Operators of dense racks run two-socket servers whose processors give off more heat than air can carry out of a 1U chassis. They need a direct liquid cooling loop that replaces both heat sinks and carries the rack's coolant over the two processors. The rack does the pumping and heat rejection. The loop runs day and night, so a weep at the processors must raise an alarm. A technician must be able to lift out either processor without opening the coolant circuit or rocking the package on its contacts.

We expect to sell 20,000 a year at a middle price: cost matters, but after reliability. The coolant is 25% propylene glycol, and aluminium and zinc may not touch it. The maker has machining, sheet-metal, moulding, joining, electronics and test departments, and the usual outside suppliers of castings, forgings, rubber, wire goods and fasteners.

| Item | Target or limit |
|---|---|
| Heat | 350 W per processor, no airflow |
| Supply | 1 l/min at 40 °C, 5 bar |
| Cooling face | at most 25 K above supply |
| Pressure loss | at most 1 bar |
| Proof pressure | 15 bar |
| Height over processor's top face | 30 mm, to the chassis lid |
| Room from each socket's centre, passing hoses excepted | 45 mm to either side, 95 mm towards the fans |
| Dry mass | at most 1.25 kg |
| Hose outside rear panel | at least 350 mm each |
| Sockets | LGA4189, package 77.5 × 56.5 mm, about 205 mm apart |
| Socket mounting | four sprung M4 studs at 60 × 96 mm, 0.9 N m, T30 driver; anti-tilt catches |
| Rear panel | about 210 mm behind sockets, 1.5 mm sheet, slots 15 mm wide |
| Rack connection | UQD02 sockets; at most 50 N to open each valve; self-closing |
| Alarm | 3.3 V, four-pole 1.25 mm header |

The designer's answer:

**What 700 W asks of one litre a minute**

One litre a minute of this coolant carries about 66 W/K (17 g/s × 3.9 J/gK). It warms 5.3 K at each processor and 10.6 K in all. That leaves about 14 K of the 25 K limit for the step from coolant to contact face.

I put the plates in series. In parallel, each plate would get half the flow and warm it by the full 10.6 K, so the hottest end would be no cooler. Parallel also needs two tees and twelve hose ends, where series has six. Supply goes to the far plate, through a link hose to the near plate, and out.

**Fins fine enough, and tied to the lid**

Milled fins 1 mm thick with 1 mm gaps give about 6,000 mm² of surface at roughly 1,500 W/m²K: 350 W then costs nearly 40 K. So I skive the copper instead: 74 fins, 0.2 thick at 0.6 pitch, 2.6 high and 44 long. Their gaps of 0.4 raise the film coefficient to about 4,000 W/m²K over an effective 15,000 mm², which costs about 6 K. The copper below adds about 1 K.

A screwed lid with a gasket would span the whole 44.8 mm room. At 15 bar a 2 mm lid would see p·L²/2t² = 376 MPa. Brazing the lid to every fin tip ties it down, and the fins carry only 1.5 × 0.4/0.2 = 3 MPa. The free spans left are the 11 mm galleries at the fin ends, at about 23 MPa before the ports' stress concentration; annealed copper yields near 60. The braze also stops coolant from passing over the fins.

**Copper where it is wet, aluminium where it is dry**

A solid copper block of the frame's outline, 78 × 115 × 10.8, would weigh 0.87 kg, and two would break the mass limit alone. Copper is therefore kept to the brazed pair. An A380 die casting carries everything else and meets no coolant unless the braze seam or an elbow seal weeps. Six M2.5 countersunk screws hold the plate from below, outside the wet room. The casting has side walls of about 2.4 and draft, with tapped threads and a milled seat for the plate.

**Two hoses under a 30 mm lid**

The supply hose must pass the near plate to reach the far one. The link hose can lie no closer in without bends tighter than about 24 mm. With the supply hose laid beside it, the ties would reach 97 mm from the socket's centre towards the fans, past the 95 allowed. I stack the hoses, and the ties then reach about 86. The price is height: two 11 mm hoses and the tie's band end 29.9 over the contact face. A 1 mm galvanised bracket on each frame holds the stack. It is blanked and bent in a progressive die.

Elbows turn the hoses flat over the plates. They are moulded in PPSU, and a radial O-ring lets them swivel, so a hose can leave at the angle its path needs. The 6.5 stem runs in a reamed 6.6 guide. If a hose pushes it fully sideways, the 1.5 cord still has 17% squeeze, against 20% centred; tipping takes a little more. At proof pressure the 8.9 gland pushes the elbow up with 93 N, which a 1.5 stainless fork with four M2 screws takes.

**Making a weep show itself**

A 1 mm board on each roof surrounds both elbows with bare gold-plated traces. A 0.2 PET film seals the roof to the ports, so liquid from an elbow seal rises onto the traces instead of draining into the frame. The boards share an alarm line through a link cable, and one cable goes to the server. The traces leave out a strip 10 wide below each steel ferrule, which hangs only 0.4 over the board: if its elbow tips, the ferrule can touch there, and mask alone would keep it off the copper.

The film also shuts the braze seam off from the board, which would never see a weep there. So a 0.2 FR4 strip is stuck round the manifold, 0.3 above the seam, in the 0.8 gap inside the frame's ring. It has two bare traces in its lowest millimetre. Its tail rises through a hole in the roof and is soldered to the board's alarm line.

A clear moulded polycarbonate cover, 1.5 thick, guards each board and gives a grip for lifting. Its screws go in dry at 0.05 N m, because thread locker could craze it.

**Lifting a processor without rocking it**

The processor snaps into a PC-ABS carrier, and the carrier latches to the frame. The carrier's ledge stands 0.4 clear of the substrate, so the cold plate bears on the heat spreader alone. When the plate is removed, the processor comes with it.

At each corner a spring-wire bail hooks a toe under the socket's catch. Unlocked, its crossbar lies over the nut's drive; locked, it stands clear. The technician therefore has to lock the wires before the T30 driver can reach the nuts, and cannot unlock them first by mistake and still loosen a nut. The PA6 holders keep nuts and wires captive. The nuts are moulded in PPS-GF40 and tapped. The studs' own springs set the contact load, so the loop adds none.

**Plugs that shut themselves**

Each plug is a stainless nose and barbed tail screwed together round a sliding valve. The spring has 0.6 wire, a 4.0 mean diameter and 23 coils, or 0.77 N/mm. From 36 free it is held at 25.1, giving 8.4 N shut, and 13.9 N after the 7.1 stroke. Bar turning suits these round parts at 40,000 of each a year. A soft moulded cap covers each nose.

**What is bought**

Hoses, ferrules, O-rings, screws, grommets, sleeves, ties, tape and cable parts are stock. The sensing strips are bought to drawing from a circuit-board maker. The braided EPDM hose has a 6 bore and a 20 bar rating. The supply hose is about 1.1 m long and the return about 0.7 m.

**Order of assembly**

1. Braze manifold to cold plate and skim the contact face. Stick the sensing strip round the manifold.
2. Build the plugs. Thread grommets, sleeves and ferrules onto the hoses, push in the barbs and crimp.
3. Screw the brazed plate into the frame, with the strip's tail up through the roof; add film, board and bracket, and solder the tail to the board.
4. Lay in the O-rings, press in the elbows with their forks, screw down and leak test.
5. Connect the cables, tie the bundle and fit the covers. One near-cover screw lies under the supply hose, so both long hoses are held aside for it and taped afterwards.
6. Load a nut and a wire into each holder from below and snap the holders into the frames, then the carriers with their processors.

**Check against the brief**

- Cooling face: about 18 K above supply at the near plate's outlet end (10.6 + 6 + 1), against 25. To be tested, with no airflow.
- Pressure loss: to be tested. The narrowest passage that the loop's own parts leave, the 8.7 mm² round the open valve's O-ring, sees 1.9 m/s, a dynamic head of only 0.02 bar. The rack socket's own passages, and the gap round its post in the plug's 3.6 bore, are not counted.
- Proof pressure: to be tested. First the ports' stress concentration must be worked out, since the galleries' 23 MPa against 60 leaves it out.
- Height: 29.9 at nominal size, only 0.1 under the limit. To be tested, since a thick hose or a badly turned tie head would use that up. Before release the stack needs thinner hoses or a lower bracket floor.
- Room: met, at 40.3 of 45 to the side with a bail swung over and about 86 of 95 towards the fans.
- Mass: met, 1.07 kg against 1.25.
- Wetted metals: met while the braze seam and elbow seals are tight, if the braze filler is specified free of zinc; the coolant touches only copper, its braze and stainless steel.
- Hose outside the panel: met, about 440 mm or more each against 350.
- Valve force: 13.9 N of spring plus 5.1 N of pressure on the 3.6 bore is 19 N against 50, before ring friction; to be tested. So is self-closing: the spring gives about 9.4 N where the ring enters its bore, and the thickest cord may need an estimated 8.3 N.
- Socket, panel and header: sized to the given interfaces. The package's notches must be checked against its drawing. The nuts' plastic threads must be tested at 0.9 N m and under lasting load. The grommets' 2 mm grooves are 0.5 loose on the panel's sheet.
- Rack connection: nose and stroke follow UQD02. The 8.5 neck and 6.9 ball groove must be checked against the standard's drawing before release.
- Alarm: to be tested, at the elbows and at the braze seam. At the seam, coolant must stand 1.3 high to wet both traces. Even spread all the way round, that takes only about 0.2 ml ((0.3 × 0.8 + 1 × 0.6) mm² × 230 mm). The frame's ring has no seal, so the test must show that it holds that much back; if not, it needs a bead of sealant. The 3.3 V sensing circuit isn't in the model yet and must be designed. A leak along a hose away from the boards is not seen.
- Price: not costed.
- Running day and night: not shown. Creep of the elbows and ageing of the O-rings and hoses must be tested at 5 bar and the outlet's 51 °C.
- Lifting without rocking: to be tested, with the nuts undone one by one against the wires' hold.

Two more points stay open. Both plates come out together, so reaching one processor means undoing all eight nuts and pulling both plugs. The plugs shut themselves, but the buyer must say whether parting them counts as opening the coolant circuit. If so, the hoses need slack to lift the plates with the plugs in. The tightest hose bends are about 24 mm in radius, so the hose must be bought for that.

design.py (build123d, millimetres) builds the pieces and their assembly, and ends with product, the parts list, where each made piece names the folder of its shop programs. Its other words: bodies: what moves as one, the first standing still; joins: how the copies of a body hold; joints: a tree, each at 0 in the pose drawn; holds_by: the pair that keeps a setting, or hand, or load; stops: copies that meet at the end of a range; springs: their two ends; cables: drawn only; order: each copy with the way it comes from, and how far; show: about six seconds of the product at work; part_of: the larger machine; in_place: wound, tied or threaded where it sits; yearly: how many are made in a year; spec: the ratings, loads, sizes and flows of such a product; tools: tool points with their payload. Part 1 of 2:

FILE: design.py
"""Dual-processor direct liquid cooling loop: two cold plates in series, with leak-sensing boards."""
from math import acos, cos, degrees, radians, sin, tan

from build123d import *


# Heights in a plate, from the floor
Z_FACE, Z_DECK, Z_TONGUE, Z_ROOF, Z_BOARD = 4, 8.5, 10, 14.8, 15
Z_HOSE, Z_SKIRT, Z_WING, Z_SPINE = 22.1, 18, 28, 29.3

# Cold plate, for the 77.5 x 56.5 LGA4189 package
BASE_T, PLINTH_H, FIN_T, FIN_PITCH, FIN_H, FIN_COUNT, FIN_L = 2.5, 0.3, 0.2, 0.6, 2.6, 74, 44
FIN_SPAN = (FIN_COUNT - 1) * FIN_PITCH + FIN_T
Z_LAND = Z_FACE + BASE_T
Z_ROOT = Z_LAND + PLINTH_H
BASE_QUARTER = [(36, 27, 4), (15, 45.5, 4)]
BASE_SCREWS = [(31, -22), (31, 22), (0, 41.5), (-31, 22), (-31, -22), (0, -41.5)]
BASE_HOLE, BASE_SINK = 2.9, 5.8

# Manifold: a copper lid, brazed to the land and to every fin tip
Z_CEILING, LID_T, LID_PLAY = Z_ROOT + FIN_H, 2, 0.05
ROOM_W, ROOM_L, ROOM_R, RIM = FIN_SPAN + 2 * (FIN_PITCH - FIN_T), 66, 10, 4
PORTS = [(0, 29), (0, -29)]
# Sensing strip round the braze seam, and the lead that rises from it to the board
STRIP_T, STRIP_H, STRIP_GAP, STRIP_LEAD, STRIP_LEAD_W, STRIP_HOLE = 0.2, 2.5, 0.3, (ROOM_W / 2 + RIM, 0), 2.6, 4
Z_FLANGE, BOSS_D, WELL_D, GLAND_D, GLAND_H = 13.3, 14.4, 11.4, 8.9, 2
GUIDE_D = 6.6  # reamed: it keeps the elbow's stem in the middle of its O-ring when the hose pulls

# Frame
FRAME_W, CORNER_Y, TONGUE_W, TONGUE_Y = 78, 57, 35, 57.5
HOUSING_W, HOUSING_Y, NOSE_W, NOSE_Y, FRAME_WALL = 77, 40, 33, 51.5, 2.2
NOTCH_X, NOTCH_Y = 26.6, 52
Z_INSIDE, RING_GAP, RING_T, Z_CATCH = 11.8, 0.8, 2.2, 7
DRAFT_OUT, DRAFT_IN = 2, 3
STUD_X, STUD_Y, STUD_HOLE = 30, 48, 5.5  # over the four M4 studs of the LGA4189 socket's bolster plate
END_X, END_Y = 14.2, 55.3
END_SCREWS = [(x, y) for y in (-END_Y, END_Y) for x in (-END_X, END_X)]
POSTS, POST_HOLE, POST_DEPTH, POST_SINK, POST_SLACK = [(0, -END_Y), (6, END_Y)], 2, 5, 3.4, 0.8  # the rear one is off centre, in a slot

# Sensor board and elbow retainers
BOARD_T, BOARD_HOLE, BOARD_WINDOW, BOARD_BOSS_H = 1, 2.2, 29.4, 1.5
BOARD_QUARTER = [(36.5, 35.5, 3), (NOSE_W / 2, 35.5, 3), (NOSE_W / 2, NOSE_Y, 2)]
BOARD_SCREWS = [(x, y) for x in (-32, 32) for y in (-31.5, 31.5)]
FILM_T, FILM_HOLE = Z_BOARD - Z_ROOF, 3
HEADERS = [(-28, 20), (-28, -20)]  # link and server connectors
MASK_W = 10  # no trace runs in a strip this wide under each steel ferrule, which could short it; the solder mask stays on there
RETAINER_D, RETAINER_T, FORK_W, RETAINER_HOLE, RETAINER_SINK = 28.6, 1.5, 8.8, 2.2, 4.4
RETAINER_SCREWS = [(x, y) for x in (-9.2, 9.2) for y in (-5.6, 5.6)]

# Hoses, barbs and elbows
HOSE_D, HOSE_BORE, CRIMP_D, BARB_L = 11, 6, 10.9, 13
BARB_ROOT, BARB_CREST, BARB_PITCH, BARB_LAND, BORE = 6.5, 7.2, 3.6, 1.4, 4
ELBOW_D, COLLAR_D, COLLAR_T, REACH, STEM_D = 8.4, 11, 1.4, 8, 6.5
GATE_FLAT = 0.6  # on the flange: it keeps the gate's vestige off the port's wall
FERRULE_AF, FERRULE_D = 11.4, 11.9

# Cover
WALL, SPINE_W, WING_Y, FRONT_Y, HORN_Y = 1.5, 37, 37.5, 53.2, 67.5
FOOT_X, FOOT_Y, FOOT_T, FOOT_H, FOOT_HOLE, LEG_L = 30.5, 61.5, 2.5, 3.5, 2.3, 6
REAR_SLOT = [(6.8, 19.6, 7.7), (15.2, HORN_Y + 1, 0), (-15.2, HORN_Y + 1, 0), (-6.8, 19.6, 7.7)]
FRONT_SLOT = [(-10.2, -FRONT_Y - 1, 0), (14.3, -FRONT_Y - 1, 0), (3.3, -1.6, 7.7), (-12.8, -1.6, 7.7), (-10.2, -24, 19)]
FRONT_FOOT = [(10.5, -TONGUE_Y - 0.4, 1), (SPINE_W / 2, -TONGUE_Y - 0.4, 1), (SPINE_W / 2, 0.1 - FRONT_Y, 0), (10.5, 0.1 - FRONT_Y, 0)]
GUSSET = [(SPINE_W / 2 - WALL, -TONGUE_Y - 0.4, 0), (SPINE_W / 2 + 1, -TONGUE_Y - 0.4, 1), (SPINE_W / 2 + 1, LEG_L - FRONT_Y - 0.5, 0.5), (SPINE_W / 2 - WALL, LEG_L - FRONT_Y - 0.5, 0)]
Z_GUSSET, DIMPLE, DIMPLE_D = 23, (-13.7, -49), 3.5
REAR_FOOT = [(17.2, TONGUE_Y, 0), (35, TONGUE_Y, 2), (35, 65, 2), (27.5, 65, 2), (23.5, HORN_Y - 0.2, 1), (17.2, HORN_Y - 0.2, 0)]
FOOT_POCKET = [(17, 56, 0), (33.7, 56, 0), (33.7, 63.7, 1), (27, 63.7, 1), (23, 66, 1), (17, 66, 0)]
FOOT_RIB = [(17.5, HORN_Y - 1.9, 0), (23.5, HORN_Y - 1.9, 0), (23.5, HORN_Y - 0.2, 0), (17.5, HORN_Y - 0.2, 0)]

# Hose bracket
SHEET_T, BEND_R, BRACKET_W, BRACKET_Y, BRACKET_TOP = 1, 1, 70, 85, 32
FLOOR_HALF = [(TONGUE_W / 2, 52, 1), (TONGUE_W / 2, 57.5, 1), (BRACKET_W / 2, 57.5, 1)]
TIE_X, WINDOW_W, FLOOR_WINDOW, BEND_WINDOW, WALL_WINDOW = 26.5, 7, (71, 77), (80.5, 19), (24.5, 30)
COLLAR_H, BRACKET_HOLE, BRACKET_R, WINDOW_R = 0.6, 2.4, 4, 0.6

# Socket nut, holder and anti-tilt wire
NUT_D, NUT_H, NUT_FLANGE, NUT_FLANGE_H, NUT_THREAD, THREAD_L, DRIVE_H = 8.4, 16.5, 10, 3.6, 4, 8, 5
NUT_PITCH, NUT_LIFT = 0.7, 2.1  # the stud lifts the nut so far before its thread catches
PIVOT_X, PIVOT_Z = 8, 0.65
HOLDER_W, HOLDER_H, CHEEK_H, CLIP_W, CLIP_T, CLIP_BARB = 14.6, 3, 8.5, 3.3, 1, 0.5
WIRE_D, WIRE_R, BAIL_W, BAIL_H, ARM_L, TOE_Y = 1.2, 2.4, 13.4, 22.5, 7.4, 11.5
BAIL_LEAN, ARM_LEAN, SWING = 20, 30, 32
DETENT_H, DETENT_FLANK, DETENT_X, OVERBEND = 0.6, 40, (-5.6, -2.4), 4

# Processor carrier
Z_CARRIER, LATCH_X, LATCH_W, LATCH_HOOK, Z_LATCH = 1.8, 29.8, 3.4, 0.9, 9.8
PACKAGE_W, PACKAGE_L, Z_PACKAGE, SUBSTRATE_T, SPREADER_W, SPREADER_L = 56.5, 77.5, 1, 1.2, 50, 68  # LGA4189
KEYS, KEY_D, PACKAGE_PLAY = [(x * PACKAGE_W / 2, -24) for x in (-1, 1)], 3, 0.1
LEDGE_GAP = 0.4  # over the substrate, so that the cold plate bears on the heat spreader alone
FENCE_T, BAR_L, FINGER_W, FINGER_HOOK, STUD_SLOT, PRY_W, PIN_1 = 1.3, 24, 5, 0.5, 5.2, 7, (-33.5, -30)

# Coupling plug, along its axis from the hose's end
PLUG_FLANGE, PLUG_NECK, Z_JOINT, Z_CAP = 12.5, 8.5, 2.2, 8.4
PLUG_NOSE, STROKE = 6.65, 7.1  # nose and valve stroke of a UQD02 plug, under the cap
PLUG_GROOVE, Z_SPRING, Z_TAIL, Z_SEAT, Z_TIP = 6.9, -11, 7, 19.3, 23.1
CHAMBER, SEAT_BORE, PLUG_THREAD, PLUG_PITCH, TAIL_BORE, SPRING_BORE = 5.2, 3.6, 7, 0.5, 3.8, 4.8
BLADE_T, FORK_L, SPRING_D, SPRING_WIRE, SPRING_L = 1.4, 2.5, 4.6, 0.6, Z_TAIL + STROKE - Z_SPRING

# How the loop lies: the far plate is plate 1, the near one, from which the long hoses leave, plate 2
PLATES = [Location(), Location((205, -18, 0), -6.5)]
PLUGS = [Plane((-73, 44, 6.3), z_dir=(4, 3, 0)).location, Plane((-69.5, 30, 6.3), z_dir=(10, 7, 0)).location]
ELBOW_TURNS = [(0, 12), (0, 180)]
STACK_Y, STACK_Z, CABLE_D, SLEEVE_D = 77.4, 22.1, 5, 6
GROMMETS, MARKERS, TAPES = [(65.5, -224, 9.5), (49.5, -231, 22.5)], [(6, -226.5, 6), (1.5, -236, 14)], (0.23, 0.74)
CABLE_PLUG, POLE_PITCH = Location((23, -99, 0), -3), 1.25
FLAG, WRAP = Plane((72.5, -173, 3.2), x_dir=(1, 3, 0), z_dir=(3, -1, 0)), Plane((87.5, -177, 3.2), z_dir=(6, -1, 0))
CORE_TAPE, TAPE_W = Plane((14.5, -112.5, 2.2), z_dir=(1, 1, 0)), 9

PLAY = 0.2  # behind each moulded catch and flange
SHUT = 3  # lean of the edges along which a mould's halves shut on each other
UP = (Align.CENTER, Align.CENTER, Align.MIN)


def both_sides(half):
    return half + [(-x, y, r) for x, y, r in half[::-1]]


def all_round(quarter):
    return both_sides([(x, -y, r) for x, y, r in quarter[::-1]] + quarter)


def outline(corners, plane=Plane.XY):
    """A face from corners (x, y, radius), anticlockwise."""
    with BuildSketch(plane) as sketch:
        Polygon(*[c[:2] for c in corners], align=None)
        for x, y, r in corners:
            if r:
                fillet(sketch.vertices().sort_by_distance((x, y, 0))[0], r)
    return sketch.sketch


def level(z):
    return Plane.XY.offset(z)


def under(z):
    return Plane((0, 0, z), x_dir=(1, 0, 0), z_dir=(0, 0, -1))


def turned(profile):
    """A solid of revolution about z, from (diameter, z) pairs."""
    with BuildPart() as part:
        with BuildSketch(Plane.XZ):
            Polygon(*[(d / 2, z) for d, z in profile], align=None)
        revolve(axis=Axis.Z)
    return part.part


def room(grow, plane):
    """The outline of the wet room, grown by so much a side."""
    return outline(all_round([(ROOM_W / 2 + grow, ROOM_L / 2 + grow, ROOM_R + grow)]), plane)


def cross(half_w, half_l, nose_w, nose_l, r=2):
    return all_round([(half_w, half_l, r), (nose_w, half_l, r), (nose_w, nose_l, r)])


def make_cold_plate():
    """The fins run from port to port, on a plinth that centres the manifold in the furnace."""
    with BuildPart() as part:
        extrude(outline(all_round(BASE_QUARTER), level(Z_FACE)), BASE_T)
        with Locations(under(Z_FACE)), Locations(*BASE_SCREWS):
            CounterSinkHole(BASE_HOLE / 2, BASE_SINK / 2, counter_sink_angle=90)
        extrude(room(-LID_PLAY, level(Z_LAND)), PLINTH_H)
        with BuildSketch(level(Z_ROOT)), GridLocations(FIN_PITCH, 0, FIN_COUNT, 1):
            Rectangle(FIN_T, FIN_L)
        extrude(amount=FIN_H)
    return part.part


def manifold_body(top=Z_ROOF):
    with BuildPart() as part:
        extrude(room(RIM, level(Z_LAND)), Z_CEILING + LID_T - Z_LAND, taper=DRAFT_IN)
        fillet(part.edges().group_by(Axis.Z)[-1], 1.5)
        with BuildSketch(level(Z_CEILING)), Locations(*PORTS):
            Circle(BOSS_D / 2 + (Z_ROOF - Z_CEILING) * tan(radians(DRAFT_IN)))
        extrude(amount=top - Z_CEILING, taper=DRAFT_IN)
    return part.part


def make_manifold():
    """A gallery lies at each end of the fins, under a port that rises flush with the frame's roof; coolant may run either way."""
    with BuildPart() as part:
        add(manifold_body())
        extrude(room(0, level(Z_LAND)), Z_CEILING - Z_LAND, mode=Mode.SUBTRACT)
        with Locations(level(Z_ROOF)), Locations(*PORTS):
            Hole(WELL_D / 2, Z_ROOF - Z_FLANGE)
            CounterBoreHole(GUIDE_D / 2, GLAND_D / 2, Z_ROOF - Z_FLANGE + GLAND_H)
    return part.part


def make_strip():
    """Stuck round the manifold, just above the braze seam; its tail is soldered to the board."""
    bottom = Z_LAND + STRIP_GAP
    z_lead = bottom + STRIP_H - 0.3
    with BuildPart() as part:
        extrude(room(RIM + STRIP_T, level(bottom)), STRIP_H, taper=DRAFT_IN)
        add(manifold_body(), mode=Mode.SUBTRACT)
        with Locations((*STRIP_LEAD, z_lead)):
            Box(STRIP_T, STRIP_LEAD_W, Z_BOARD + BOARD_T + 0.3 - z_lead, align=UP)
    return part.part


def frame_body():
    deck = [(FRAME_W / 2, CORNER_Y, 1.5), (NOTCH_X, CORNER_Y, 0.5), (NOTCH_X, NOTCH_Y, 0.8), (TONGUE_W / 2 - 1, NOTCH_Y, 0)]
    with BuildPart() as part:
        extrude(outline(all_round(deck), level(Z_FACE)), Z_DECK - Z_FACE, taper=DRAFT_OUT)
        extrude(outline(all_round([(TONGUE_W / 2, TONGUE_Y, 1)]), level(Z_FACE)), Z_TONGUE - Z_FACE, taper=DRAFT_OUT)
        extrude(outline(cross(HOUSING_W / 2, HOUSING_Y, NOSE_W / 2, NOSE_Y), level(Z_DECK)), Z_ROOF - Z_DECK, taper=DRAFT_OUT)
        # slots for the holders' clips
        with BuildSketch(under(Z_DECK)), GridLocations(2 * STUD_X, 2 * STUD_Y, 2, 2), GridLocations(0, HOLDER_W - 1.6, 1, 2):
            RectangleRounded(CLIP_W + 0.3, 2.1, 0.4)
        extrude(amount=Z_DECK - Z_FACE, taper=DRAFT_OUT, mode=Mode.SUBTRACT)
        # steps for the carrier's hooks
        with BuildSketch(under(Z_DECK)), GridLocations(2 * LATCH_X + LATCH_W, 2 * CORNER_Y, 2, 2):
            RectangleRounded(LATCH_W + 0.6, 4, 0.4)
        extrude(amount=Z_DECK - Z_CATCH, taper=DRAFT_OUT, mode=Mode.SUBTRACT)
    return part.part


def frame_casting(seat=Z_LAND):
    inside = cross(HOUSING_W / 2 - FRAME_WALL, HOUSING_Y - FRAME_WALL, NOSE_W / 2 - FRAME_WALL, NOSE_Y - FRAME_WALL)
    recess = Z_LAND + 0.3
    with BuildPart() as part:
        add(frame_body())
        # cored out from below; the cold plate bears only on the milled ring round its manifold and on the screws' bosses
        extrude(outline(inside, level(Z_FACE)), Z_INSIDE - Z_FACE, taper=DRAFT_IN, mode=Mode.SUBTRACT)
        extrude(outline(all_round([(x + 0.6, y + 0.6, r) for x, y, r in BASE_QUARTER]), level(Z_FACE)), recess - Z_FACE, taper=DRAFT_IN, mode=Mode.SUBTRACT)
        extrude(room(RIM + RING_GAP + RING_T, under(Z_INSIDE)), Z_INSIDE - seat, taper=DRAFT_IN)
        extrude(outline(all_round([(ROOM_W / 2 + 1, HOUSING_Y - 1, 0)]), under(Z_INSIDE)), Z_INSIDE - recess, taper=DRAFT_IN)
        with BuildSketch(under(Z_INSIDE)), Locations(*BASE_SCREWS):
            Circle(2.8)
        extrude(amount=Z_INSIDE - seat, taper=DRAFT_IN)
        with Locations(under(Z_INSIDE)), Locations(*BOARD_SCREWS):
            Cone(2.4, 2.2, BOARD_BOSS_H, align=UP)
        extrude(room(RIM + RING_GAP - (Z_INSIDE - Z_LAND) * tan(radians(DRAFT_IN)), under(Z_INSIDE)), Z_INSIDE - seat, taper=-DRAFT_IN, mode=Mode.SUBTRACT)
        with Locations(level(Z_INSIDE)), Locations(*PORTS):
            Cone(BOSS_D / 2 + 0.7, BOSS_D / 2 + 0.5, Z_ROOF - Z_INSIDE, align=UP, mode=Mode.SUBTRACT)
        with Locations(level(Z_FACE)), GridLocations(2 * STUD_X, 2 * STUD_Y, 2, 2):
            Cone(STUD_HOLE / 2 + 0.3, STUD_HOLE / 2, Z_DECK - Z_FACE, align=UP, mode=Mode.SUBTRACT)
    return part.part


ROOF_SCREWS = BOARD_SCREWS + [(px + x, py + y) for px, py in PORTS for x, y in RETAINER_SCREWS]


def make_frame():
    with BuildPart() as part:
        add(frame_casting())
        with Locations(*BASE_SCREWS):
            Hole(2.5 / 2)
        with Locations(level(Z_ROOF)), Locations(STRIP_LEAD):
            Hole(STRIP_HOLE / 2, Z_ROOF - Z_INSIDE)
        with Locations(*ROOF_SCREWS, *END_SCREWS):
            Hole(2 / 2)
        for post, slack in zip(POSTS, (0, POST_SLACK)):
            for d, depth, taper in ((POST_HOLE, POST_DEPTH, 0), (POST_SINK, (POST_SINK - POST_HOLE) / 2, 45)):
                with BuildSketch(level(Z_FACE)), Locations(post):
                    SlotOverall(d + slack, d, rotation=90)
                extrude(amount=depth, taper=taper, mode=Mode.SUBTRACT)
    return part.part


FILM = cross(HOUSING_W / 2 - 1.5, HOUSING_Y - 4, NOSE_W / 2 - 0.3, NOSE_Y - 0.3, 3)


def make_film():
    """Sticks on both faces. It insulates the board, and seals the roof to the ports, so that a weep at an elbow rises onto the traces."""
    with BuildPart() as part:
        extrude(outline(FILM), FILM_T)
        with Locations(*PORTS):
            Hole(WELL_D / 2)
        with Locations(*ROOF_SCREWS, STRIP_LEAD):
            Hole(FILM_HOLE / 2)
    return part.part


def make_board():
    with BuildPart() as part:
        extrude(outline(all_round(BOARD_QUARTER)), BOARD_T)
        with Locations(*PORTS):
            Hole(BOARD_WINDOW / 2)
        with Locations(*BOARD_SCREWS):
            Hole(BOARD_HOLE / 2)
        with Locations(STRIP_LEAD):
            Hole(FILM_HOLE / 2)
    return part.part


def retainer_corners():
    r, w, t = RETAINER_D / 2, FORK_W / 2, tan(radians(22.5))
    return both_sides([(r, -r, r - 0.1), (r, r * t, r - 0.1), (w, r + r * t - w, 2.5), (w, -w, w - 0.1)])


def make_retainer():
    """A round fork over the elbow's flange."""
    with BuildPart() as part:
        extrude(outline(retainer_corners()), RETAINER_T)
        with Locations(level(RETAINER_T)), Locations(*RETAINER_SCREWS):
            CounterSinkHole(RETAINER_HOLE / 2, RETAINER_SINK / 2, counter_sink_angle=90)
    return part.part


# Three barbs for 6 mm hose, from the shoulder at z = 0 to the tip
BARB = [(BARB_ROOT, 0)] + [(d, k * BARB_PITCH - BARB_L - back) for k in (3, 2, 1)
                           for d, back in ((BARB_ROOT, 0), (BARB_CREST, 0), (BARB_CREST, 0.3), (BARB_ROOT, BARB_PITCH - BARB_LAND))] + [(HOSE_BORE, -BARB_L)]
BARB_SEAT = Plane((0, REACH, Z_HOSE), x_dir=(1, 0, 0), z_dir=(0, -1, 0)).location


def elbow_cores():
    """The passage: up the stem, and out along the barb."""
    return (turned([(0, Z_CEILING), (BORE + 0.2, Z_CEILING), (BORE - 0.1, Z_HOSE + BORE / 2), (0, Z_HOSE + BORE / 2)]),
            BARB_SEAT * turned([(0, -BARB_L), (BORE + 0.2, -BARB_L), (BORE - 0.2, REACH), (0, REACH)]))


def make_elbow():
    top, flange = Z_HOSE + ELBOW_D / 2 + 0.3, Z_BOARD - PLAY
    with BuildPart() as part:
        add(turned([(0, Z_CEILING), (STEM_D - 0.4, Z_CEILING), (STEM_D, Z_CEILING + 0.5), (STEM_D, Z_FLANGE), (COLLAR_D, Z_FLANGE), (COLLAR_D, flange),
                    (ELBOW_D, flange), (ELBOW_D, top), (0, top)]))
        fillet(part.edges().sort_by(Axis.Z)[-1], 2)
        split(bisect_by=Plane.ZX.offset(GATE_FLAT - COLLAR_D / 2))
        add(BARB_SEAT * turned([(0, REACH), (ELBOW_D - 0.8, REACH), (ELBOW_D - 0.8, COLLAR_T), (COLLAR_D, COLLAR_T), (COLLAR_D, 0), *BARB, (0, -BARB_L)]))
        fillet(part.edges().filter_by(GeomType.CIRCLE).filter_by(lambda e: abs(e.radius - BARB_ROOT / 2) < 0.01).sort_by(Axis.Y)[0], 1)
        extrude(outline([(1, Z_HOSE, 0), (REACH - 0.5, Z_HOSE, 0), (REACH - 0.5, Z_HOSE + 5.3, 0), (1, top - 0.2, 0)], Plane.YZ), 0.5, both=True)
        extrude(outline(both_sides([(ELBOW_D / 2 + 0.8, Z_BOARD + RETAINER_T + 0.5, 0), (ELBOW_D / 2 + 0.5, top - 0.2, 1.5)]), Plane.XZ), 0.5, both=True)
        add(elbow_cores(), mode=Mode.SUBTRACT)
    return part.part


def cover_block(plan, top, inset):
    with BuildPart() as part:
        extrude(outline(plan, level(Z_TONGUE)), top - inset - Z_TONGUE, taper=1)
        if inset:
            fillet(part.edges().filter_by_position(Axis.Z, Z_TONGUE + 1, top), inset / 2)  # half the wall, in every corner of the room
    return part.part

def cover_body(inset):
    """Two wings and a raised spine, which clears the hoses. With an inset, the room inside."""
    w, s, front, wing, rear = FRAME_W / 2 - inset, SPINE_W / 2 - inset, inset - FRONT_Y, WING_Y - inset, HORN_Y - inset
    plan = [(s, front, 0), (s, -wing, 5 + inset), (w, -wing, 0), (w, wing, 0), (s, wing, 5 + inset), (s, rear, 0)]
    with BuildPart() as part:
        add(cover_block(both_sides(plan), Z_WING, inset))
        add(cover_block(both_sides([plan[0], plan[-1]]), Z_SPINE, inset))
    return part.part


def cover_openings():
    """The arch under the skirt, which stops short of the board and leaves four legs; the hoses' slots; and the way down to the right front foot."""
    lean = (Z_SKIRT - Z_TONGUE) * tan(radians(SHUT))
    arch = [(LEG_L - FRONT_Y, Z_TONGUE, 0), (TONGUE_Y, Z_TONGUE, 0), (TONGUE_Y - lean, Z_SKIRT, 3), (LEG_L - FRONT_Y + lean, Z_SKIRT, 3)]
    over_foot = [(10, -70, 0), (30, -70, 0), (30, -FRONT_Y, 0), (10, -FRONT_Y, 0)]  # leans the end of the right wall back
    return (extrude(outline(arch, Plane.YZ), FRAME_W, both=True),
            *(extrude(outline(plan, level(Z_TONGUE)), Z_SPINE - Z_TONGUE, taper=taper) for plan, taper in ((REAR_SLOT, SHUT), (FRONT_SLOT, SHUT), (over_foot, -SHUT))))

def make_cover():
    z_rear = Z_TONGUE + SHEET_T
    with BuildPart() as part:
        add(cover_body(0))
        add(cover_body(WALL), mode=Mode.SUBTRACT)
        # the right half has no front wall
        add(cover_block([(0, -60, 0), (SPINE_W / 2 - WALL, -60, 0), (SPINE_W / 2 - WALL, -45, 0), (0, -45, 0)], Z_SPINE, WALL), mode=Mode.SUBTRACT)
        add(cover_openings(), mode=Mode.SUBTRACT)
        extrude(outline(both_sides([(45, 0, 0), (45, HORN_Y + 1, 0)]), level(Z_TONGUE)), SHEET_T, mode=Mode.SUBTRACT)
        with Locations(level(Z_SPINE)), Locations(DIMPLE):
            Hole(DIMPLE_D / 2, 0.2)
        with BuildPart():
            # a gusset thickens each front leg and runs out along its foot
            extrude(outline(GUSSET, level(Z_TONGUE)), Z_GUSSET - Z_TONGUE, taper=1)
            split(bisect_by=Plane((0, -FRONT_Y, Z_SKIRT), z_dir=(0, 5, -4)))
            extrude(outline(FRONT_FOOT, level(Z_TONGUE)), FOOT_T)
            extrude(outline(REAR_FOOT, level(z_rear)), FOOT_H, taper=1)
            extrude(outline(FOOT_POCKET, level(z_rear + FOOT_T)), FOOT_H, mode=Mode.SUBTRACT)
            extrude(outline(FOOT_RIB, level(z_rear)), Z_WING - z_rear, taper=1)
            with Locations((END_X, -END_Y), (FOOT_X, FOOT_Y)):
                Hole(FOOT_HOLE / 2)
            mirror(about=Plane.YZ)
    return part.part


def make_bracket():
    z_floor, y_wall = Z_TONGUE + SHEET_T, BRACKET_Y - SHEET_T
    section = [(FLOOR_HALF[0][1], Z_TONGUE, 0), (BRACKET_Y, Z_TONGUE, BEND_R + SHEET_T), (BRACKET_Y, BRACKET_TOP, 0), (y_wall, BRACKET_TOP, 0), (y_wall, z_floor, BEND_R), (FLOOR_HALF[0][1], z_floor, 0)]
    with BuildPart() as part:
        extrude(outline(section, Plane.YZ), BRACKET_W / 2, both=True)
        extrude(outline(both_sides(FLOOR_HALF + [(BRACKET_W / 2, BRACKET_Y, 0)])), BRACKET_TOP, mode=Mode.INTERSECT)
        fillet(part.edges().filter_by(Axis.Y).group_by(Axis.Z)[-1], BRACKET_R)
        with Locations((TIE_X, 0), (-TIE_X, 0)):
            for y, z, length, height in ((FLOOR_WINDOW[0], 0, FLOOR_WINDOW[1] - FLOOR_WINDOW[0], BRACKET_TOP), (BEND_WINDOW[0], 0, 10, BEND_WINDOW[1]),
                                         (y_wall, WALL_WINDOW[0], SHEET_T, WALL_WINDOW[1] - WALL_WINDOW[0])):
                with Locations((0, y, z)):
                    Box(WINDOW_W, length, height, align=(Align.CENTER, Align.MIN, Align.MIN), mode=Mode.SUBTRACT)
        fillet(part.edges().filter_by(lambda e: abs(e.length - SHEET_T) < 1e-6 and abs(abs(e.center().X) - TIE_X) < WINDOW_W / 2 + 0.1), WINDOW_R)
        with Locations((FOOT_X, FOOT_Y, Z_TONGUE - COLLAR_H), (-FOOT_X, FOOT_Y, Z_TONGUE - COLLAR_H)):
            Cylinder((2 + SHEET_T) / 2, COLLAR_H, align=UP)  # tapped M2 collars
            Hole(2 / 2)
        with Locations(*END_SCREWS[2:]):
            Hole(BRACKET_HOLE / 2)
    return part.part


def make_nut(thread=NUT_THREAD):
    """An M4 nut with a T30 drive."""
    # the thread is tapped, not moulded
    floor = NUT_H - DRIVE_H
    with BuildPart() as part:
        add(turned([(NUT_THREAD + 0.8, 0), (NUT_FLANGE, 0), (NUT_FLANGE - 0.1, NUT_FLANGE_H), (NUT_D, NUT_FLANGE_H), (NUT_D - 0.3, NUT_H - 0.3), (NUT_D - 0.9, NUT_H),
                    (0, NUT_H), (0, floor), (thread, floor), (thread, floor - THREAD_L), (NUT_THREAD + 0.6, floor - THREAD_L - 0.7)]))
        lobes = [(r * cos(radians(30 * k)), r * sin(radians(30 * k)), f) for k, (r, f) in enumerate([(3.25, 0.45), (1.9, 0.9)] * 6)]
        extrude(outline(lobes, under(NUT_H)), DRIVE_H, taper=0.6, mode=Mode.SUBTRACT)
    return part.part


def beside_leg(lean, side, z):
    """The corner, at height z, of a stop that the wire's leg lies against."""
    return (z - PIVOT_Z) * tan(radians(lean)) + side * WIRE_D / 2 / cos(radians(lean)) - PIVOT_X, z, 0


def holder_hollows():
    """The room for the nut's flange, the axle's groove, and an arch over each bend of the wire."""
    r, height, arch = NUT_FLANGE / 2 + 0.1, NUT_FLANGE_H + NUT_LIFT, 2 * WIRE_R + WIRE_D + 0.2
    with BuildPart() as part:
        with BuildSketch(), Locations((-PIVOT_X, 0.1 - NUT_D / 2)):
            Rectangle(arch, HOLDER_W / 2, align=(Align.CENTER, Align.MAX))
        extrude(amount=height, taper=SHUT)
        for width, mode in ((arch, Mode.INTERSECT), (WIRE_D + 0.1, Mode.ADD)):
            with BuildSketch(Plane.XZ), Locations((-PIVOT_X, 0)):
                SlotCenterToCenter(2 * PIVOT_Z, width, rotation=90)
            extrude(amount=HOLDER_W, mode=mode)
        mirror(about=Plane.XZ)
        Cone(r + height * tan(radians(SHUT)), r, height, align=UP)
    return part.part


def clip_flanks(length):
    """A holder's clip narrows from its root."""
    return both_sides([(CLIP_W / 2 - length * tan(radians(SHUT)), -length, 0), (CLIP_W / 2, 0, 0)])


def make_holder():
    """About the nut's axis. The wire's axle lies in the groove at -x; its legs press on the cheeks, and spring over a detent from one stop to the other."""
    w, cheek, gap, leg = HOLDER_W / 2, (BAIL_W - WIRE_D) / 2 + 0.2, NUT_D / 2 + 0.2, Z_DECK - Z_FACE + PLAY
    back, front, lock = -PIVOT_X - 1.8, 1.8, BAIL_LEAN + SWING
    stop_x = beside_leg(lock, 1, 4.4)[0]
    lock_stop = [(stop_x, HOLDER_H, 0), (front - 0.1, HOLDER_H, 0), (front - 0.1, 6, 0), beside_leg(lock, 1, 6), beside_leg(lock, 1, 4.4)]
    detent = [beside_leg(lock, -0.5, 1.8), beside_leg(lock, -0.5, 10), beside_leg(BAIL_LEAN, 0.5, 10)]
    free_stop = [(back + 0.1, 4, 0), beside_leg(BAIL_LEAN, -1, 4), beside_leg(BAIL_LEAN, -1, CHEEK_H), (back + 0.1, CHEEK_H, 0)]
    clip = [(-w, 0, 0), (-w - 0.05, -leg, 0), (-w - CLIP_BARB, -leg, 0), (-w - CLIP_BARB, -leg - 0.3, 0), (0.2 - w, -leg - 1.5, 0), (CLIP_T - 0.15 - w, -leg - 1.5, 0), (CLIP_T - w, 0, 0)]
    with BuildPart() as part:
        extrude(outline(detent, Plane.XZ.offset(cheek - 0.1)), DETENT_H, taper=90 - DETENT_FLANK)
        with Locations((DETENT_X[0], 0)):
            Box(DETENT_X[1] - DETENT_X[0], HOLDER_W, CHEEK_H, align=(Align.MIN, Align.CENTER, Align.MIN), mode=Mode.INTERSECT)
        extrude(outline([(back, -cheek, 0), (front, -cheek, 0), (front, cheek, 0), (back, cheek, 0)]), CHEEK_H, taper=0.6)
        extrude(outline([(stop_x, -w, 0), (4, -w, 1), (7, 3 - w, 1), (7, w - 3, 1), (4, w, 1), (stop_x, w, 0)]), HOLDER_H)
        for stop in (lock_stop, free_stop):
            extrude(outline(stop, Plane.XZ), w - 0.1)
        extrude(outline(all_round([(15, gap + 0.1, 0)]), under(CHEEK_H)), CHEEK_H - HOLDER_H, taper=1, mode=Mode.SUBTRACT)
        add(holder_hollows(), mode=Mode.SUBTRACT)
        with BuildPart():
            extrude(outline(clip, Plane.YZ), CLIP_W / 2, both=True)
            extrude(outline(clip_flanks(2 * leg), Plane.XZ), HOLDER_W, mode=Mode.INTERSECT)
        split(bisect_by=Plane.XZ)
        mirror(about=Plane.XZ)
    return part.part


def wire_corners(hand):
    """From the toe that hooks under the socket's catch, along the axle, and round the bail."""
    arm, bail = Vector(0, 0, -ARM_L).rotate(Axis.Y, -ARM_LEAN), Vector(0, 0, 1).rotate(Axis.Y, BAIL_LEAN)
    rows = [(arm, TOE_Y), (arm, BAIL_W / 2), (arm * 0, BAIL_W / 2), (arm * 0, -BAIL_W / 2), (bail * BAIL_H, -BAIL_W / 2), (bail * BAIL_H, BAIL_W / 2), (bail * WIRE_D / 2, BAIL_W / 2)]
    return [p + Vector(0, hand * y, 0) for p, y in rows]


def make_wire(hand):
    with BuildPart() as part:
        with BuildLine() as path:
            FilletPolyline(wire_corners(hand), radius=WIRE_R)
        with BuildSketch(Plane(wire_corners(hand)[0], z_dir=(0, 1, 0))):
            Circle(WIRE_D / 2)
        sweep(path=path.wire())
    return part.part


def package_pocket():
    with BuildPart() as part:
        Box(PACKAGE_W + 2 * PACKAGE_PLAY, PACKAGE_L + 2 * PACKAGE_PLAY, Z_PACKAGE + SUBSTRATE_T + LEDGE_GAP, align=UP)
    return part.part


def make_carrier():
    """The package snaps in from below, one way round. Two posts place the carrier on the frame, one way round, and four latches hold it there."""
    z0, y0, hook, end = Z_CARRIER, CORNER_Y + 0.05, Z_CATCH + PLAY, PACKAGE_L / 2 + PACKAGE_PLAY
    rim = [(37.5, y0 + 1.5, 0.5), (LATCH_X, y0 + 1.5, 0), (LATCH_X, y0, 0), (35.5, y0, 0.6), (35.5, NOTCH_Y + 1.8, 1), (NOTCH_X + 0.4, NOTCH_Y + 1.8, 1),
           (NOTCH_X - 3, NOTCH_Y - 0.2, 1), (15, NOTCH_Y - 0.2, 1), (15, TONGUE_Y + 0.2, 1)]
    latch = [(y0 + 0.1, z0, 0), (y0 + 1.5, z0, 0), (y0 + 1.35, Z_LATCH, 0), (y0 + 0.9, Z_LATCH, 0), (y0, Z_LATCH - 0.9, 0), (y0 - LATCH_HOOK, hook + 0.2, 0), (y0 - LATCH_HOOK, hook, 0), (y0, hook, 0)]
    finger = [(end, 0, 0), (end + FENCE_T, 0, 0), (end + FENCE_T, Z_PACKAGE, 0), (PACKAGE_L / 2 - FINGER_HOOK, Z_PACKAGE, 0), (PACKAGE_L / 2 - FINGER_HOOK, Z_PACKAGE - 0.2, 0)]
    with BuildPart() as part:
        extrude(outline(all_round(rim), level(z0)), Z_FACE - z0)
        # a fence round the substrate, with two keys for its notches; the ledge above it pushes the package off its grease
        extrude(outline(all_round([(PACKAGE_W / 2 + PACKAGE_PLAY + FENCE_T, end + FENCE_T, 1)]), level(Z_PACKAGE)), z0 - Z_PACKAGE)
        add(package_pocket(), mode=Mode.SUBTRACT)
        with Locations(level(Z_PACKAGE)), Locations(*KEYS):
            Cylinder(KEY_D / 2 - 0.2, 2, align=UP)
        # the windows leave a springy bar at each end of the package
        with BuildSketch():
            Rectangle(SPREADER_W + 0.6, SPREADER_L + 0.6)
            Rectangle(BAR_L, 2 * end)
            with GridLocations(0, 2 * (end + FENCE_T) + 11, 1, 2):
                RectangleRounded(BAR_L, 11, 1)
            with GridLocations(2 * STUD_X, 2 * STUD_Y - STUD_SLOT, 2, 2):
                SlotCenterToCenter(STUD_SLOT, STUD_HOLE + 1, rotation=90)  # round the stud and the holder's clip
            with Locations(PIN_1):
                RegularPolygon(2.2, 3, rotation=-90)  # marks pin 1
        extrude(amount=Z_FACE, mode=Mode.SUBTRACT)
        with Locations(level(Z_FACE)), GridLocations(2 * rim[0][0], 0, 2, 1):
            Box(12, PRY_W, 2, mode=Mode.SUBTRACT)  # takes a screwdriver's blade, which breaks the grease
        with Locations(level(Z_FACE)), Locations(*POSTS):
            add(turned([(0, 0), (POST_HOLE - 0.1, 0), (POST_HOLE - 0.2, POST_DEPTH - 1), (1, POST_DEPTH - 0.2), (0, POST_DEPTH - 0.2)]))
        with BuildPart():
            extrude(outline(latch, Plane.YZ.offset(LATCH_X)), LATCH_W)
            extrude(outline([(LATCH_X, 50, 0), (LATCH_X + LATCH_W, 50, 0), (LATCH_X + LATCH_W, 65, 0), (LATCH_X, 65, 0)], level(z0)), 10, taper=SHUT, mode=Mode.INTERSECT)
            with Locations((36.4, y0 + 0.3)):
                Box(1.6, 2, z0, align=UP)
            extrude(outline(finger, Plane.YZ), FINGER_W / 2)
            mirror(about=Plane.YZ)
            mirror(about=Plane.XZ)
    return part.part


def make_processor():
    with BuildPart() as part:
        with Locations((0, 0, Z_PACKAGE)):
            Box(PACKAGE_W, PACKAGE_L, SUBSTRATE_T, align=UP)
            Box(SPREADER_W, SPREADER_L, Z_FACE - Z_PACKAGE, align=UP)
        with Locations(*KEYS):
            Hole(KEY_D / 2)
    return part.part


# Outsides as (diameter, z), from the end that is turned first
RING_SEAT, RING_ROOM, RING_W = 6.2, 7.8, 1.5
TAIL = [(SPRING_BORE, Z_TAIL), (PLUG_THREAD - 0.6, Z_TAIL), (PLUG_THREAD, Z_TAIL - 0.3), (PLUG_THREAD, Z_JOINT + RING_W), (RING_SEAT, Z_JOINT + RING_W), (RING_SEAT, Z_JOINT),
        (10.5, Z_JOINT), (10.5, 1.4), (PLUG_FLANGE - 0.4, 1.4), (PLUG_FLANGE, 1.2), (PLUG_FLANGE, 0.2), (PLUG_FLANGE - 0.4, 0)]
BALL_GROOVE = [(PLUG_NECK, 12), (PLUG_GROOVE, 11.2), (PLUG_GROOVE, 9.6), (PLUG_NECK, 9.6)]
NOSE = [(PLUG_NOSE - 0.6, Z_TIP), (PLUG_NOSE, Z_TIP - 0.8), (PLUG_NOSE, 13.5), (PLUG_NECK, 12.6), *BALL_GROOVE,
        (PLUG_NECK, 4.7), (PLUG_FLANGE - 0.8, 4.7), (PLUG_FLANGE, 4.3), (PLUG_FLANGE, Z_JOINT)]
Z_VALVE, Z_GROOVE, VALVE_GROOVE, VALVE_GROOVE_W, HEAD_D = Z_TIP - 0.5, Z_SEAT + 1, 2, 1.5, SEAT_BORE - 0.08
VALVE = [(HEAD_D - 0.8, Z_VALVE), (HEAD_D, Z_VALVE - 0.4), (HEAD_D, Z_GROOVE + VALVE_GROOVE_W), (VALVE_GROOVE, Z_GROOVE + VALVE_GROOVE_W), (VALVE_GROOVE, Z_GROOVE),
         (HEAD_D, Z_GROOVE), (HEAD_D, Z_SEAT), (CHAMBER - 0.1, Z_SEAT), (CHAMBER - 0.1, Z_TAIL + STROKE)]
Z_BLADE, FORK_D = Z_SEAT + 0.2, SPRING_D - 2 * SPRING_WIRE
LEAD_IN, THREAD_END, THREAD_FLOOR = 0.34, Z_TAIL + 2 * PLUG_PITCH, Z_TAIL + 3.6 * PLUG_PITCH
MOUTH = [(RING_ROOM + 0.5, Z_JOINT), (RING_ROOM, Z_JOINT + 0.4)]  # leads the tail's O-ring in


def make_plug_tail():
    return turned(TAIL + BARB + [(TAIL_BORE, -BARB_L), (TAIL_BORE, Z_SPRING), (SPRING_BORE, Z_SPRING)])


def make_plug_nose():
    core = PLUG_THREAD - PLUG_PITCH
    inside = [*MOUTH, (RING_ROOM, Z_JOINT + RING_W), (PLUG_THREAD, Z_JOINT + RING_W), (PLUG_THREAD, THREAD_END), (core, THREAD_END), (core, THREAD_FLOOR), (CHAMBER, THREAD_FLOOR),
              (CHAMBER, Z_SEAT), (SEAT_BORE + 2 * LEAD_IN * tan(radians(30)), Z_SEAT), (SEAT_BORE, Z_SEAT + LEAD_IN), (SEAT_BORE, Z_TIP)]
    return turned(NOSE + inside)


def make_valve():
    # a head with an O-ring, on a flat blade that guides it; the blade is forked, and leaves the way through the spring free
    end = Z_TAIL + STROKE
    with BuildPart() as part:
        add(turned([(0, Z_VALVE), *VALVE, (FORK_D, end), (FORK_D, end + FORK_L), (0, end + FORK_L)]))
        with GridLocations(0, BLADE_T + 4, 1, 2):
            Box(8, 4, Z_BLADE, align=UP, mode=Mode.SUBTRACT)
    return part.part


# The cap's bore, with a bead that drops into the plug's ball groove
CAP_BORE = [(PLUG_NECK - 0.3, 0), (PLUG_NECK - 0.3, 1.3), (PLUG_NECK - 0.8, 1.6), (PLUG_NECK - 0.8, 2.6), (PLUG_NECK - 0.3, 3), (PLUG_NECK - 0.3, 4.4), (PLUG_NOSE - 0.1, 5.3), (PLUG_NOSE - 0.3, 14.8), (0, 14.8)]


def make_cap():
    outside = [(0, 15.8), (12.4, 15.8), (12.4, 14.1), (9, 13.6), (9, 11.4), (11.8, 11), (11.8, 9.5), (9, 8.8), (9, 6.2), (10.2, 5.4), (10.2, 0)]
    with BuildPart() as part:
        add(turned(outside + CAP_BORE))
        fillet(part.edges().filter_by(GeomType.CIRCLE).filter_by(lambda e: e.radius > 5.5), 0.7)
    return part.part


def tube(outside, bore, length):
    return turned([(bore, 0), (outside, 0), (outside, length), (bore, length)])


def make_o_ring(bore, cord):
    return Torus((bore + cord) / 2, cord / 2)


def make_screw(d, length, head, height, sunk):
    top = 0 if sunk else height
    shape = [(d, -height), (head, (head - d) / 2 - height), (head, 0)] if sunk else [(d, 0), (head, 0), (head, 0.45 * height), (0.6 * head, height)]
    with BuildPart() as part:
        add(turned([(0, -length), (d, -length), *dict.fromkeys(shape), (0, top)]))
        with Locations((0, 0, top)), PolarLocations(0, 2, angular_range=180):
            Box(d, d / 4, height, mode=Mode.SUBTRACT)
    return part.part


def make_ferrule():
    with BuildPart() as part:
        with BuildSketch():
            RegularPolygon(FERRULE_AF / 2, 8, major_radius=False, rotation=22.5)
            Circle(FERRULE_D / 2, mode=Mode.INTERSECT)
            Circle(CRIMP_D / 2 - 0.1, mode=Mode.SUBTRACT)
        extrude(amount=-BARB_L + 0.2)
    return part.part


def make_grommet():
    return turned([(HOSE_D - 0.3, -3), (18, -3), (19, -2), (19, -1), (15, -1), (15, 1), (19, 1), (19, 2), (18, 3), (HOSE_D - 0.3, 3)])


def round_about(circles, grow):
    """The face inside a line drawn tight round circles (x, y, diameter), which are listed anticlockwise."""
    runs = []
    for (ax, ay, ad), (bx, by, bd) in zip(circles, circles[1:] + circles[:1]):
        a, b = Vector(ax, ay), Vector(bx, by)
        out = (b - a).normalized().rotate(Axis.Z, -degrees(acos((ad - bd) / 2 / (b - a).length)))
        runs.append((a + out * (ad / 2 + grow), b + out * (bd / 2 + grow)))
    with BuildSketch() as sketch:
        with BuildLine():
            for (a, b), (c, _) in zip(runs, runs[1:] + runs[:1]):
                Line(a, b)
                TangentArc(b, c, tangent=b - a)
        make_face()
    return sketch.sketch


def make_band(circles, thickness, width, head=None):
    """A wrap of tape or, with a head, a cable tie."""
    with BuildPart() as part:
        extrude(round_about(circles, thickness), width / 2, both=True)
        if head:
            with Locations(head):
                Box(4.5, 3.5, width + 2)
        extrude(round_about(circles, -0.05), width, both=True, mode=Mode.SUBTRACT)
    return part.part


def on(plate, x, y, z):
    return (PLATES[plate] * Pos(x, y, z)).position


def way(place, direction):
    return (place * Pos(direction)).position - place.position


def along(path, spot):
    """The place at a spot of a path, with z along it."""
    return Plane(spot, z_dir=path.tangent_at(Vector(spot))).location


ELBOWS = [plate * Location((*port, 0), turn) for plate, turns in zip(PLATES, ELBOW_TURNS) for port, turn in zip(PORTS, turns)]
SEATS = [elbow * BARB_SEAT for elbow in ELBOWS] + PLUGS

# Between the brackets the supply hose lies on the link hose, with the link cable in front
STACK = [(0, HOSE_D / 2, HOSE_D), (0, -HOSE_D / 2, HOSE_D), (-5.9, 0, CABLE_D)]
SPAN = ThreePointArc(on(0, TIE_X, STACK_Y, STACK_Z), (104, 79, STACK_Z), on(1, -TIE_X, STACK_Y, STACK_Z)).edge()
HORN_TIE_Y, TAPE_Y = 59, -68
HORN = [(-9.5, Z_HOSE, HOSE_D), (1.5, Z_HOSE - 0.8, HOSE_D), (9.3, Z_HOSE + 0.9, CABLE_D)]
EXIT = [(12, Z_HOSE, HOSE_D), (1, Z_HOSE, HOSE_D), (-6, Z_HOSE - 4.8, SLEEVE_D)]


def across(path, t):
    return Plane(path @ t, x_dir=Vector(0, 0, 1).cross(path % t), z_dir=path % t)


def bridge(k, turn):
    """Strand k of the bundle: out between the horns of plate 1, along both brackets, and in at plate 2."""
    turn = [(HORN[k][0], HORN_TIE_Y, HORN[k][1]), *turn]
    middle = [across(SPAN, t / 6).from_local_coords(STACK[k][:2]) for t in range(7)]
    return [on(0, *p) for p in turn] + middle + [on(1, -x, y, z) for x, y, z in turn[::-1]]


def hose_path(start, points, end):
    first, last = ((seat * Pos(0, 0, -BARB_L)).position for seat in (start, end))
    return Spline(first, *points, last, tangents=(way(start, (0, 0, -1)), way(end, (0, 0, 1))), tangent_scalars=(1, 1)).edge()

SUPPLY = (SEATS[1], [on(0, -10, 14, Z_HOSE), on(0, -11.1, 30, Z_HOSE), on(0, -11.1, 46, Z_HOSE), *bridge(0, [(-3.7, 69.6, 24.5), (11.9, 77.6, 27.3)]),
                     *[on(1, 11.1, y, Z_HOSE) for y in (46, 25, -5, -32, -52)], on(1, EXIT[0][0], TAPE_Y, Z_HOSE),
                     (203.5, -112, 19), (192.5, -140, 15), (175.5, -168, 11), (153, -190.5, 8), (125.5, -207, 6.5), (98, -217, 7.5), GROMMETS[0], (32, -227.5, 7.5),
                     MARKERS[0], (-25, -221, 5.6), (-61, -209, 5.6), (-98, -188, 5.6), (-132.5, -152, 5.6), (-146.5, -126, 5.6), (-155.5, -95, 5.6), (-155.5, -66, 5.6),
                     (-147, -36, 5.6), (-131, -9, 5.6), (-108.5, 15, 6)], SEATS[4])
RETURN = (SEATS[3], [on(1, EXIT[1][0], TAPE_Y, Z_HOSE), (191.5, -114, 22), (176.5, -146.5, 23), (160, -170, 24), (138, -190, 25), (115, -206, 25.5), (91, -217.5, 25),
                     (69, -225.5, 24.5), GROMMETS[1], (29.5, -234.5, 19), MARKERS[1], (-29, -233, 10), (-70.5, -220, 8), (-108, -195.5, 8), (-128.5, -173, 10.5),
                     (-149, -130, 16.5), (-153, -99, 17.5), (-149.5, -72.5, 17), (-139.5, -44, 15), (-122.5, -17, 11.5), (-101, 6.5, 8)], SEATS[5])
LINK = (SEATS[0], bridge(1, [(5.6, 66.6, 19.3), (16.7, 75, 17.2)]), SEATS[2])


def make_hose(start, points, end):
    """Two bends from each point to the next; both ends are necked down as their ferrules squeeze them."""
    path = hose_path(start, points, end)
    section = first = across(path, 0)
    faces = []
    for goal in [*map(Vector, points), path @ 1]:
        here, u, v = section.origin, section.z_dir, path.tangent_at(goal)
        reach = 0
        for _ in range(40):
            reach = (goal - here - (u + v) * reach).length / 4 + reach / 2
        for spot in ((here + goal + (u - v) * reach) / 2, goal):
            chord, ahead = spot - section.origin, section.z_dir
            inward = chord - ahead * chord.dot(ahead)
            axis = Axis(section.origin + inward * (chord.dot(chord) / 2 / inward.dot(inward)), ahead.cross(inward))
            angle = 2 * ahead.get_angle(chord)
            faces += [Face.revolve(Edge.make_circle(d / 2, section), angle, axis) for d in (HOSE_D, HOSE_BORE)]
            section = Plane(spot, x_dir=section.x_dir.rotate(Axis((0, 0, 0), axis.direction), angle), z_dir=ahead.rotate(Axis((0, 0, 0), axis.direction), angle))
    neck = Polyline([(d / 2, 0, z) for d, z in ((HOSE_D, 0), (CRIMP_D, 0), (CRIMP_D, BARB_L), (HOSE_BORE, BARB_L), (HOSE_BORE, 0))])
    faces += [plane * Face.revolve(edge, 360, Axis.Z) for plane in (first.reverse(), section) for edge in neck.edges()]
    return Solid(Shell(faces))


def make_cable_plug():
    with BuildPart() as part:
        Box(6.25, 5.7, 3.2, align=UP)
        with Locations((0, 0, 3.2)):
            Box(2.5, 4.5, 0.95, align=UP)
    return part.part


def make_label(flag):
    with BuildPart() as part:
        add(Pos(0, 0, -7) * tube(SLEEVE_D + 0.4, SLEEVE_D, 14))
        if flag:
            with Locations((3.1, 0)):
                Box(flag, 0.3, 14, align=(Align.MIN, Align.CENTER, Align.CENTER))
    return part.part


CORNERS = [plate * Location((x * STUD_X, y * STUD_Y, Z_DECK), 90 - 90 * x) for plate in PLATES for x, y in ((1, 1), (-1, -1), (1, -1), (-1, 1))]
PIVOTS = [corner * Pos(-PIVOT_X, 0, PIVOT_Z) for corner in CORNERS]
RETAINERS = [plate * Location((*port, Z_BOARD), 0 if abs(turn) < 90 else 180) for plate, turns in zip(PLATES, ELBOW_TURNS) for port, turn in zip(PORTS, turns)]
COVER_SCREWS = [(x, y, Z_TONGUE + FOOT_T) for x, y in END_SCREWS[:2]] + [(x, FOOT_Y, Z_TONGUE + SHEET_T + FOOT_T) for x in (-FOOT_X, FOOT_X)]

if __name__ == "__main__":
    cold_plate, manifold, frame, film = make_cold_plate(), make_manifold(), make_frame(), make_film()
    board, retainer, elbow, cover, bracket = make_board(), make_retainer(), make_elbow(), make_cover(), make_bracket()
    nut, holder, right_wire, left_wire, carrier = make_nut(), make_holder(), make_wire(1), make_wire(-1), make_carrier()
    tail, nose, valve, cap, ferrule, grommet = make_plug_tail(), make_plug_nose(), make_valve(), make_cap(), make_ferrule(), make_grommet()
    base_screw, flat_screw, pan_screw = make_screw(2.5, 8, 5.6, 1.55, True), make_screw(2, 4, 3.8, 1.2, True), make_screw(2, 5, 4, 1.6, False)
    long_hoses = hose_path(*SUPPLY), hose_path(*RETURN)
    anchors = [(y - STACK_Y, z - STACK_Z, 1.4) for y, z in ((FLOOR_WINDOW[1] - 3, Z_TONGUE + 0.6), (BRACKET_Y - 0.6, Z_TONGUE + 0.6), (BRACKET_Y - 0.55, WALL_WINDOW[0] - 0.2))]
    bracket_tie, horn_tie = make_band([*STACK[::2], *anchors], 0.8, 2.5, (-5, 10)), make_band([*HORN, HORN[1]], 0.8, 2.5, (8.5, Z_HOSE + 5.4))
    long_tape = make_band(STACK[::-1], 0.4, 34)
    upright = Plane.XZ.location
    assembly = Compound(children=[
        *[p * frame for p in PLATES],  # Frame
        *[p * manifold for p in PLATES],  # Manifold
        *[p * cold_plate for p in PLATES],  # Cold plate
        *[p * make_strip() for p in PLATES],  # Sensing strip
        *[p * Pos(x, y, Z_FACE + 0.1) * Rot(180, 0, 0) * base_screw for p in PLATES for x, y in BASE_SCREWS],  # Base screw
        *[p * Pos(0, 0, Z_ROOF) * film for p in PLATES],  # Board film
        *[p * Pos(0, 0, Z_BOARD) * board for p in PLATES],  # Sensor board
        *[p * Pos(x, y, Z_BOARD + BOARD_T) * pan_screw for p in PLATES for x, y in BOARD_SCREWS],  # Board screw
        *[p * elbow for p in ELBOWS],  # Elbow
        *[p * Pos(0, 0, Z_FLANGE - GLAND_H / 2) * make_o_ring(STEM_D, 1.5) for p in ELBOWS],  # Elbow O-ring
        *[p * retainer for p in RETAINERS],  # Elbow retainer
        *[p * Pos(x, y, RETAINER_T) * flat_screw for p in RETAINERS for x, y in RETAINER_SCREWS],  # Retainer screw
        *[p * bracket for p in PLATES],  # Hose bracket
        *[p * Pos(x, y, Z_TONGUE + SHEET_T) * pan_screw for p in PLATES for x, y in END_SCREWS[2:]],  # Bracket screw
        *[p * cover for p in PLATES],  # Cover
        *[p * Pos(spot) * pan_screw for p in PLATES for spot in COVER_SCREWS],  # Cover screw
        *[p * holder for p in CORNERS],  # Nut holder
        *[p * nut for p in CORNERS],  # Socket nut
        *[p * right_wire for p in PIVOTS[:2] + PIVOTS[4:6]],  # Right wire
        *[p * left_wire for p in PIVOTS[2:4] + PIVOTS[6:]],  # Left wire
        *[p * carrier for p in PLATES],  # Processor carrier
        *[p * make_processor() for p in PLATES],  # Processor
        make_hose(*SUPPLY),  # Supply hose-1
        make_hose(*RETURN),  # Return hose-1
        make_hose(*LINK),  # Link hose-1
        *[p * ferrule for p in SEATS],  # Ferrule
        *[p * tail for p in PLUGS],  # Plug tail
        *[p * nose for p in PLUGS],  # Plug nose
        *[p * valve for p in PLUGS],  # Valve
        *[p * Pos(0, 0, Z_SPRING) * tube(SPRING_D, SPRING_D - 2 * SPRING_WIRE, SPRING_L) for p in PLUGS],  # Valve spring
        *[p * Pos(0, 0, Z_GROOVE + VALVE_GROOVE_W / 2) * make_o_ring(VALVE_GROOVE, 1) for p in PLUGS],  # Valve O-ring
        *[p * Pos(0, 0, Z_JOINT + RING_W / 2) * make_o_ring(6, 1) for p in PLUGS],  # Tail O-ring
        *[p * Pos(0, 0, Z_CAP) * cap for p in PLUGS],  # Dust cap
        *[along(path, spot) * grommet for path, spot in zip(long_hoses, GROMMETS)],  # Grommet
        *[along(path, spot) * Pos(0, 0, -7) * tube(HOSE_D + 0.6, HOSE_D - 0.1, 14) for path, spot in zip(long_hoses, MARKERS)],  # Marker sleeve
        *[p * Plane.YZ.offset(x).location * Pos(STACK_Y, STACK_Z) * bracket_tie for p, x in zip(PLATES, (TIE_X, -TIE_X))],  # Bracket tie
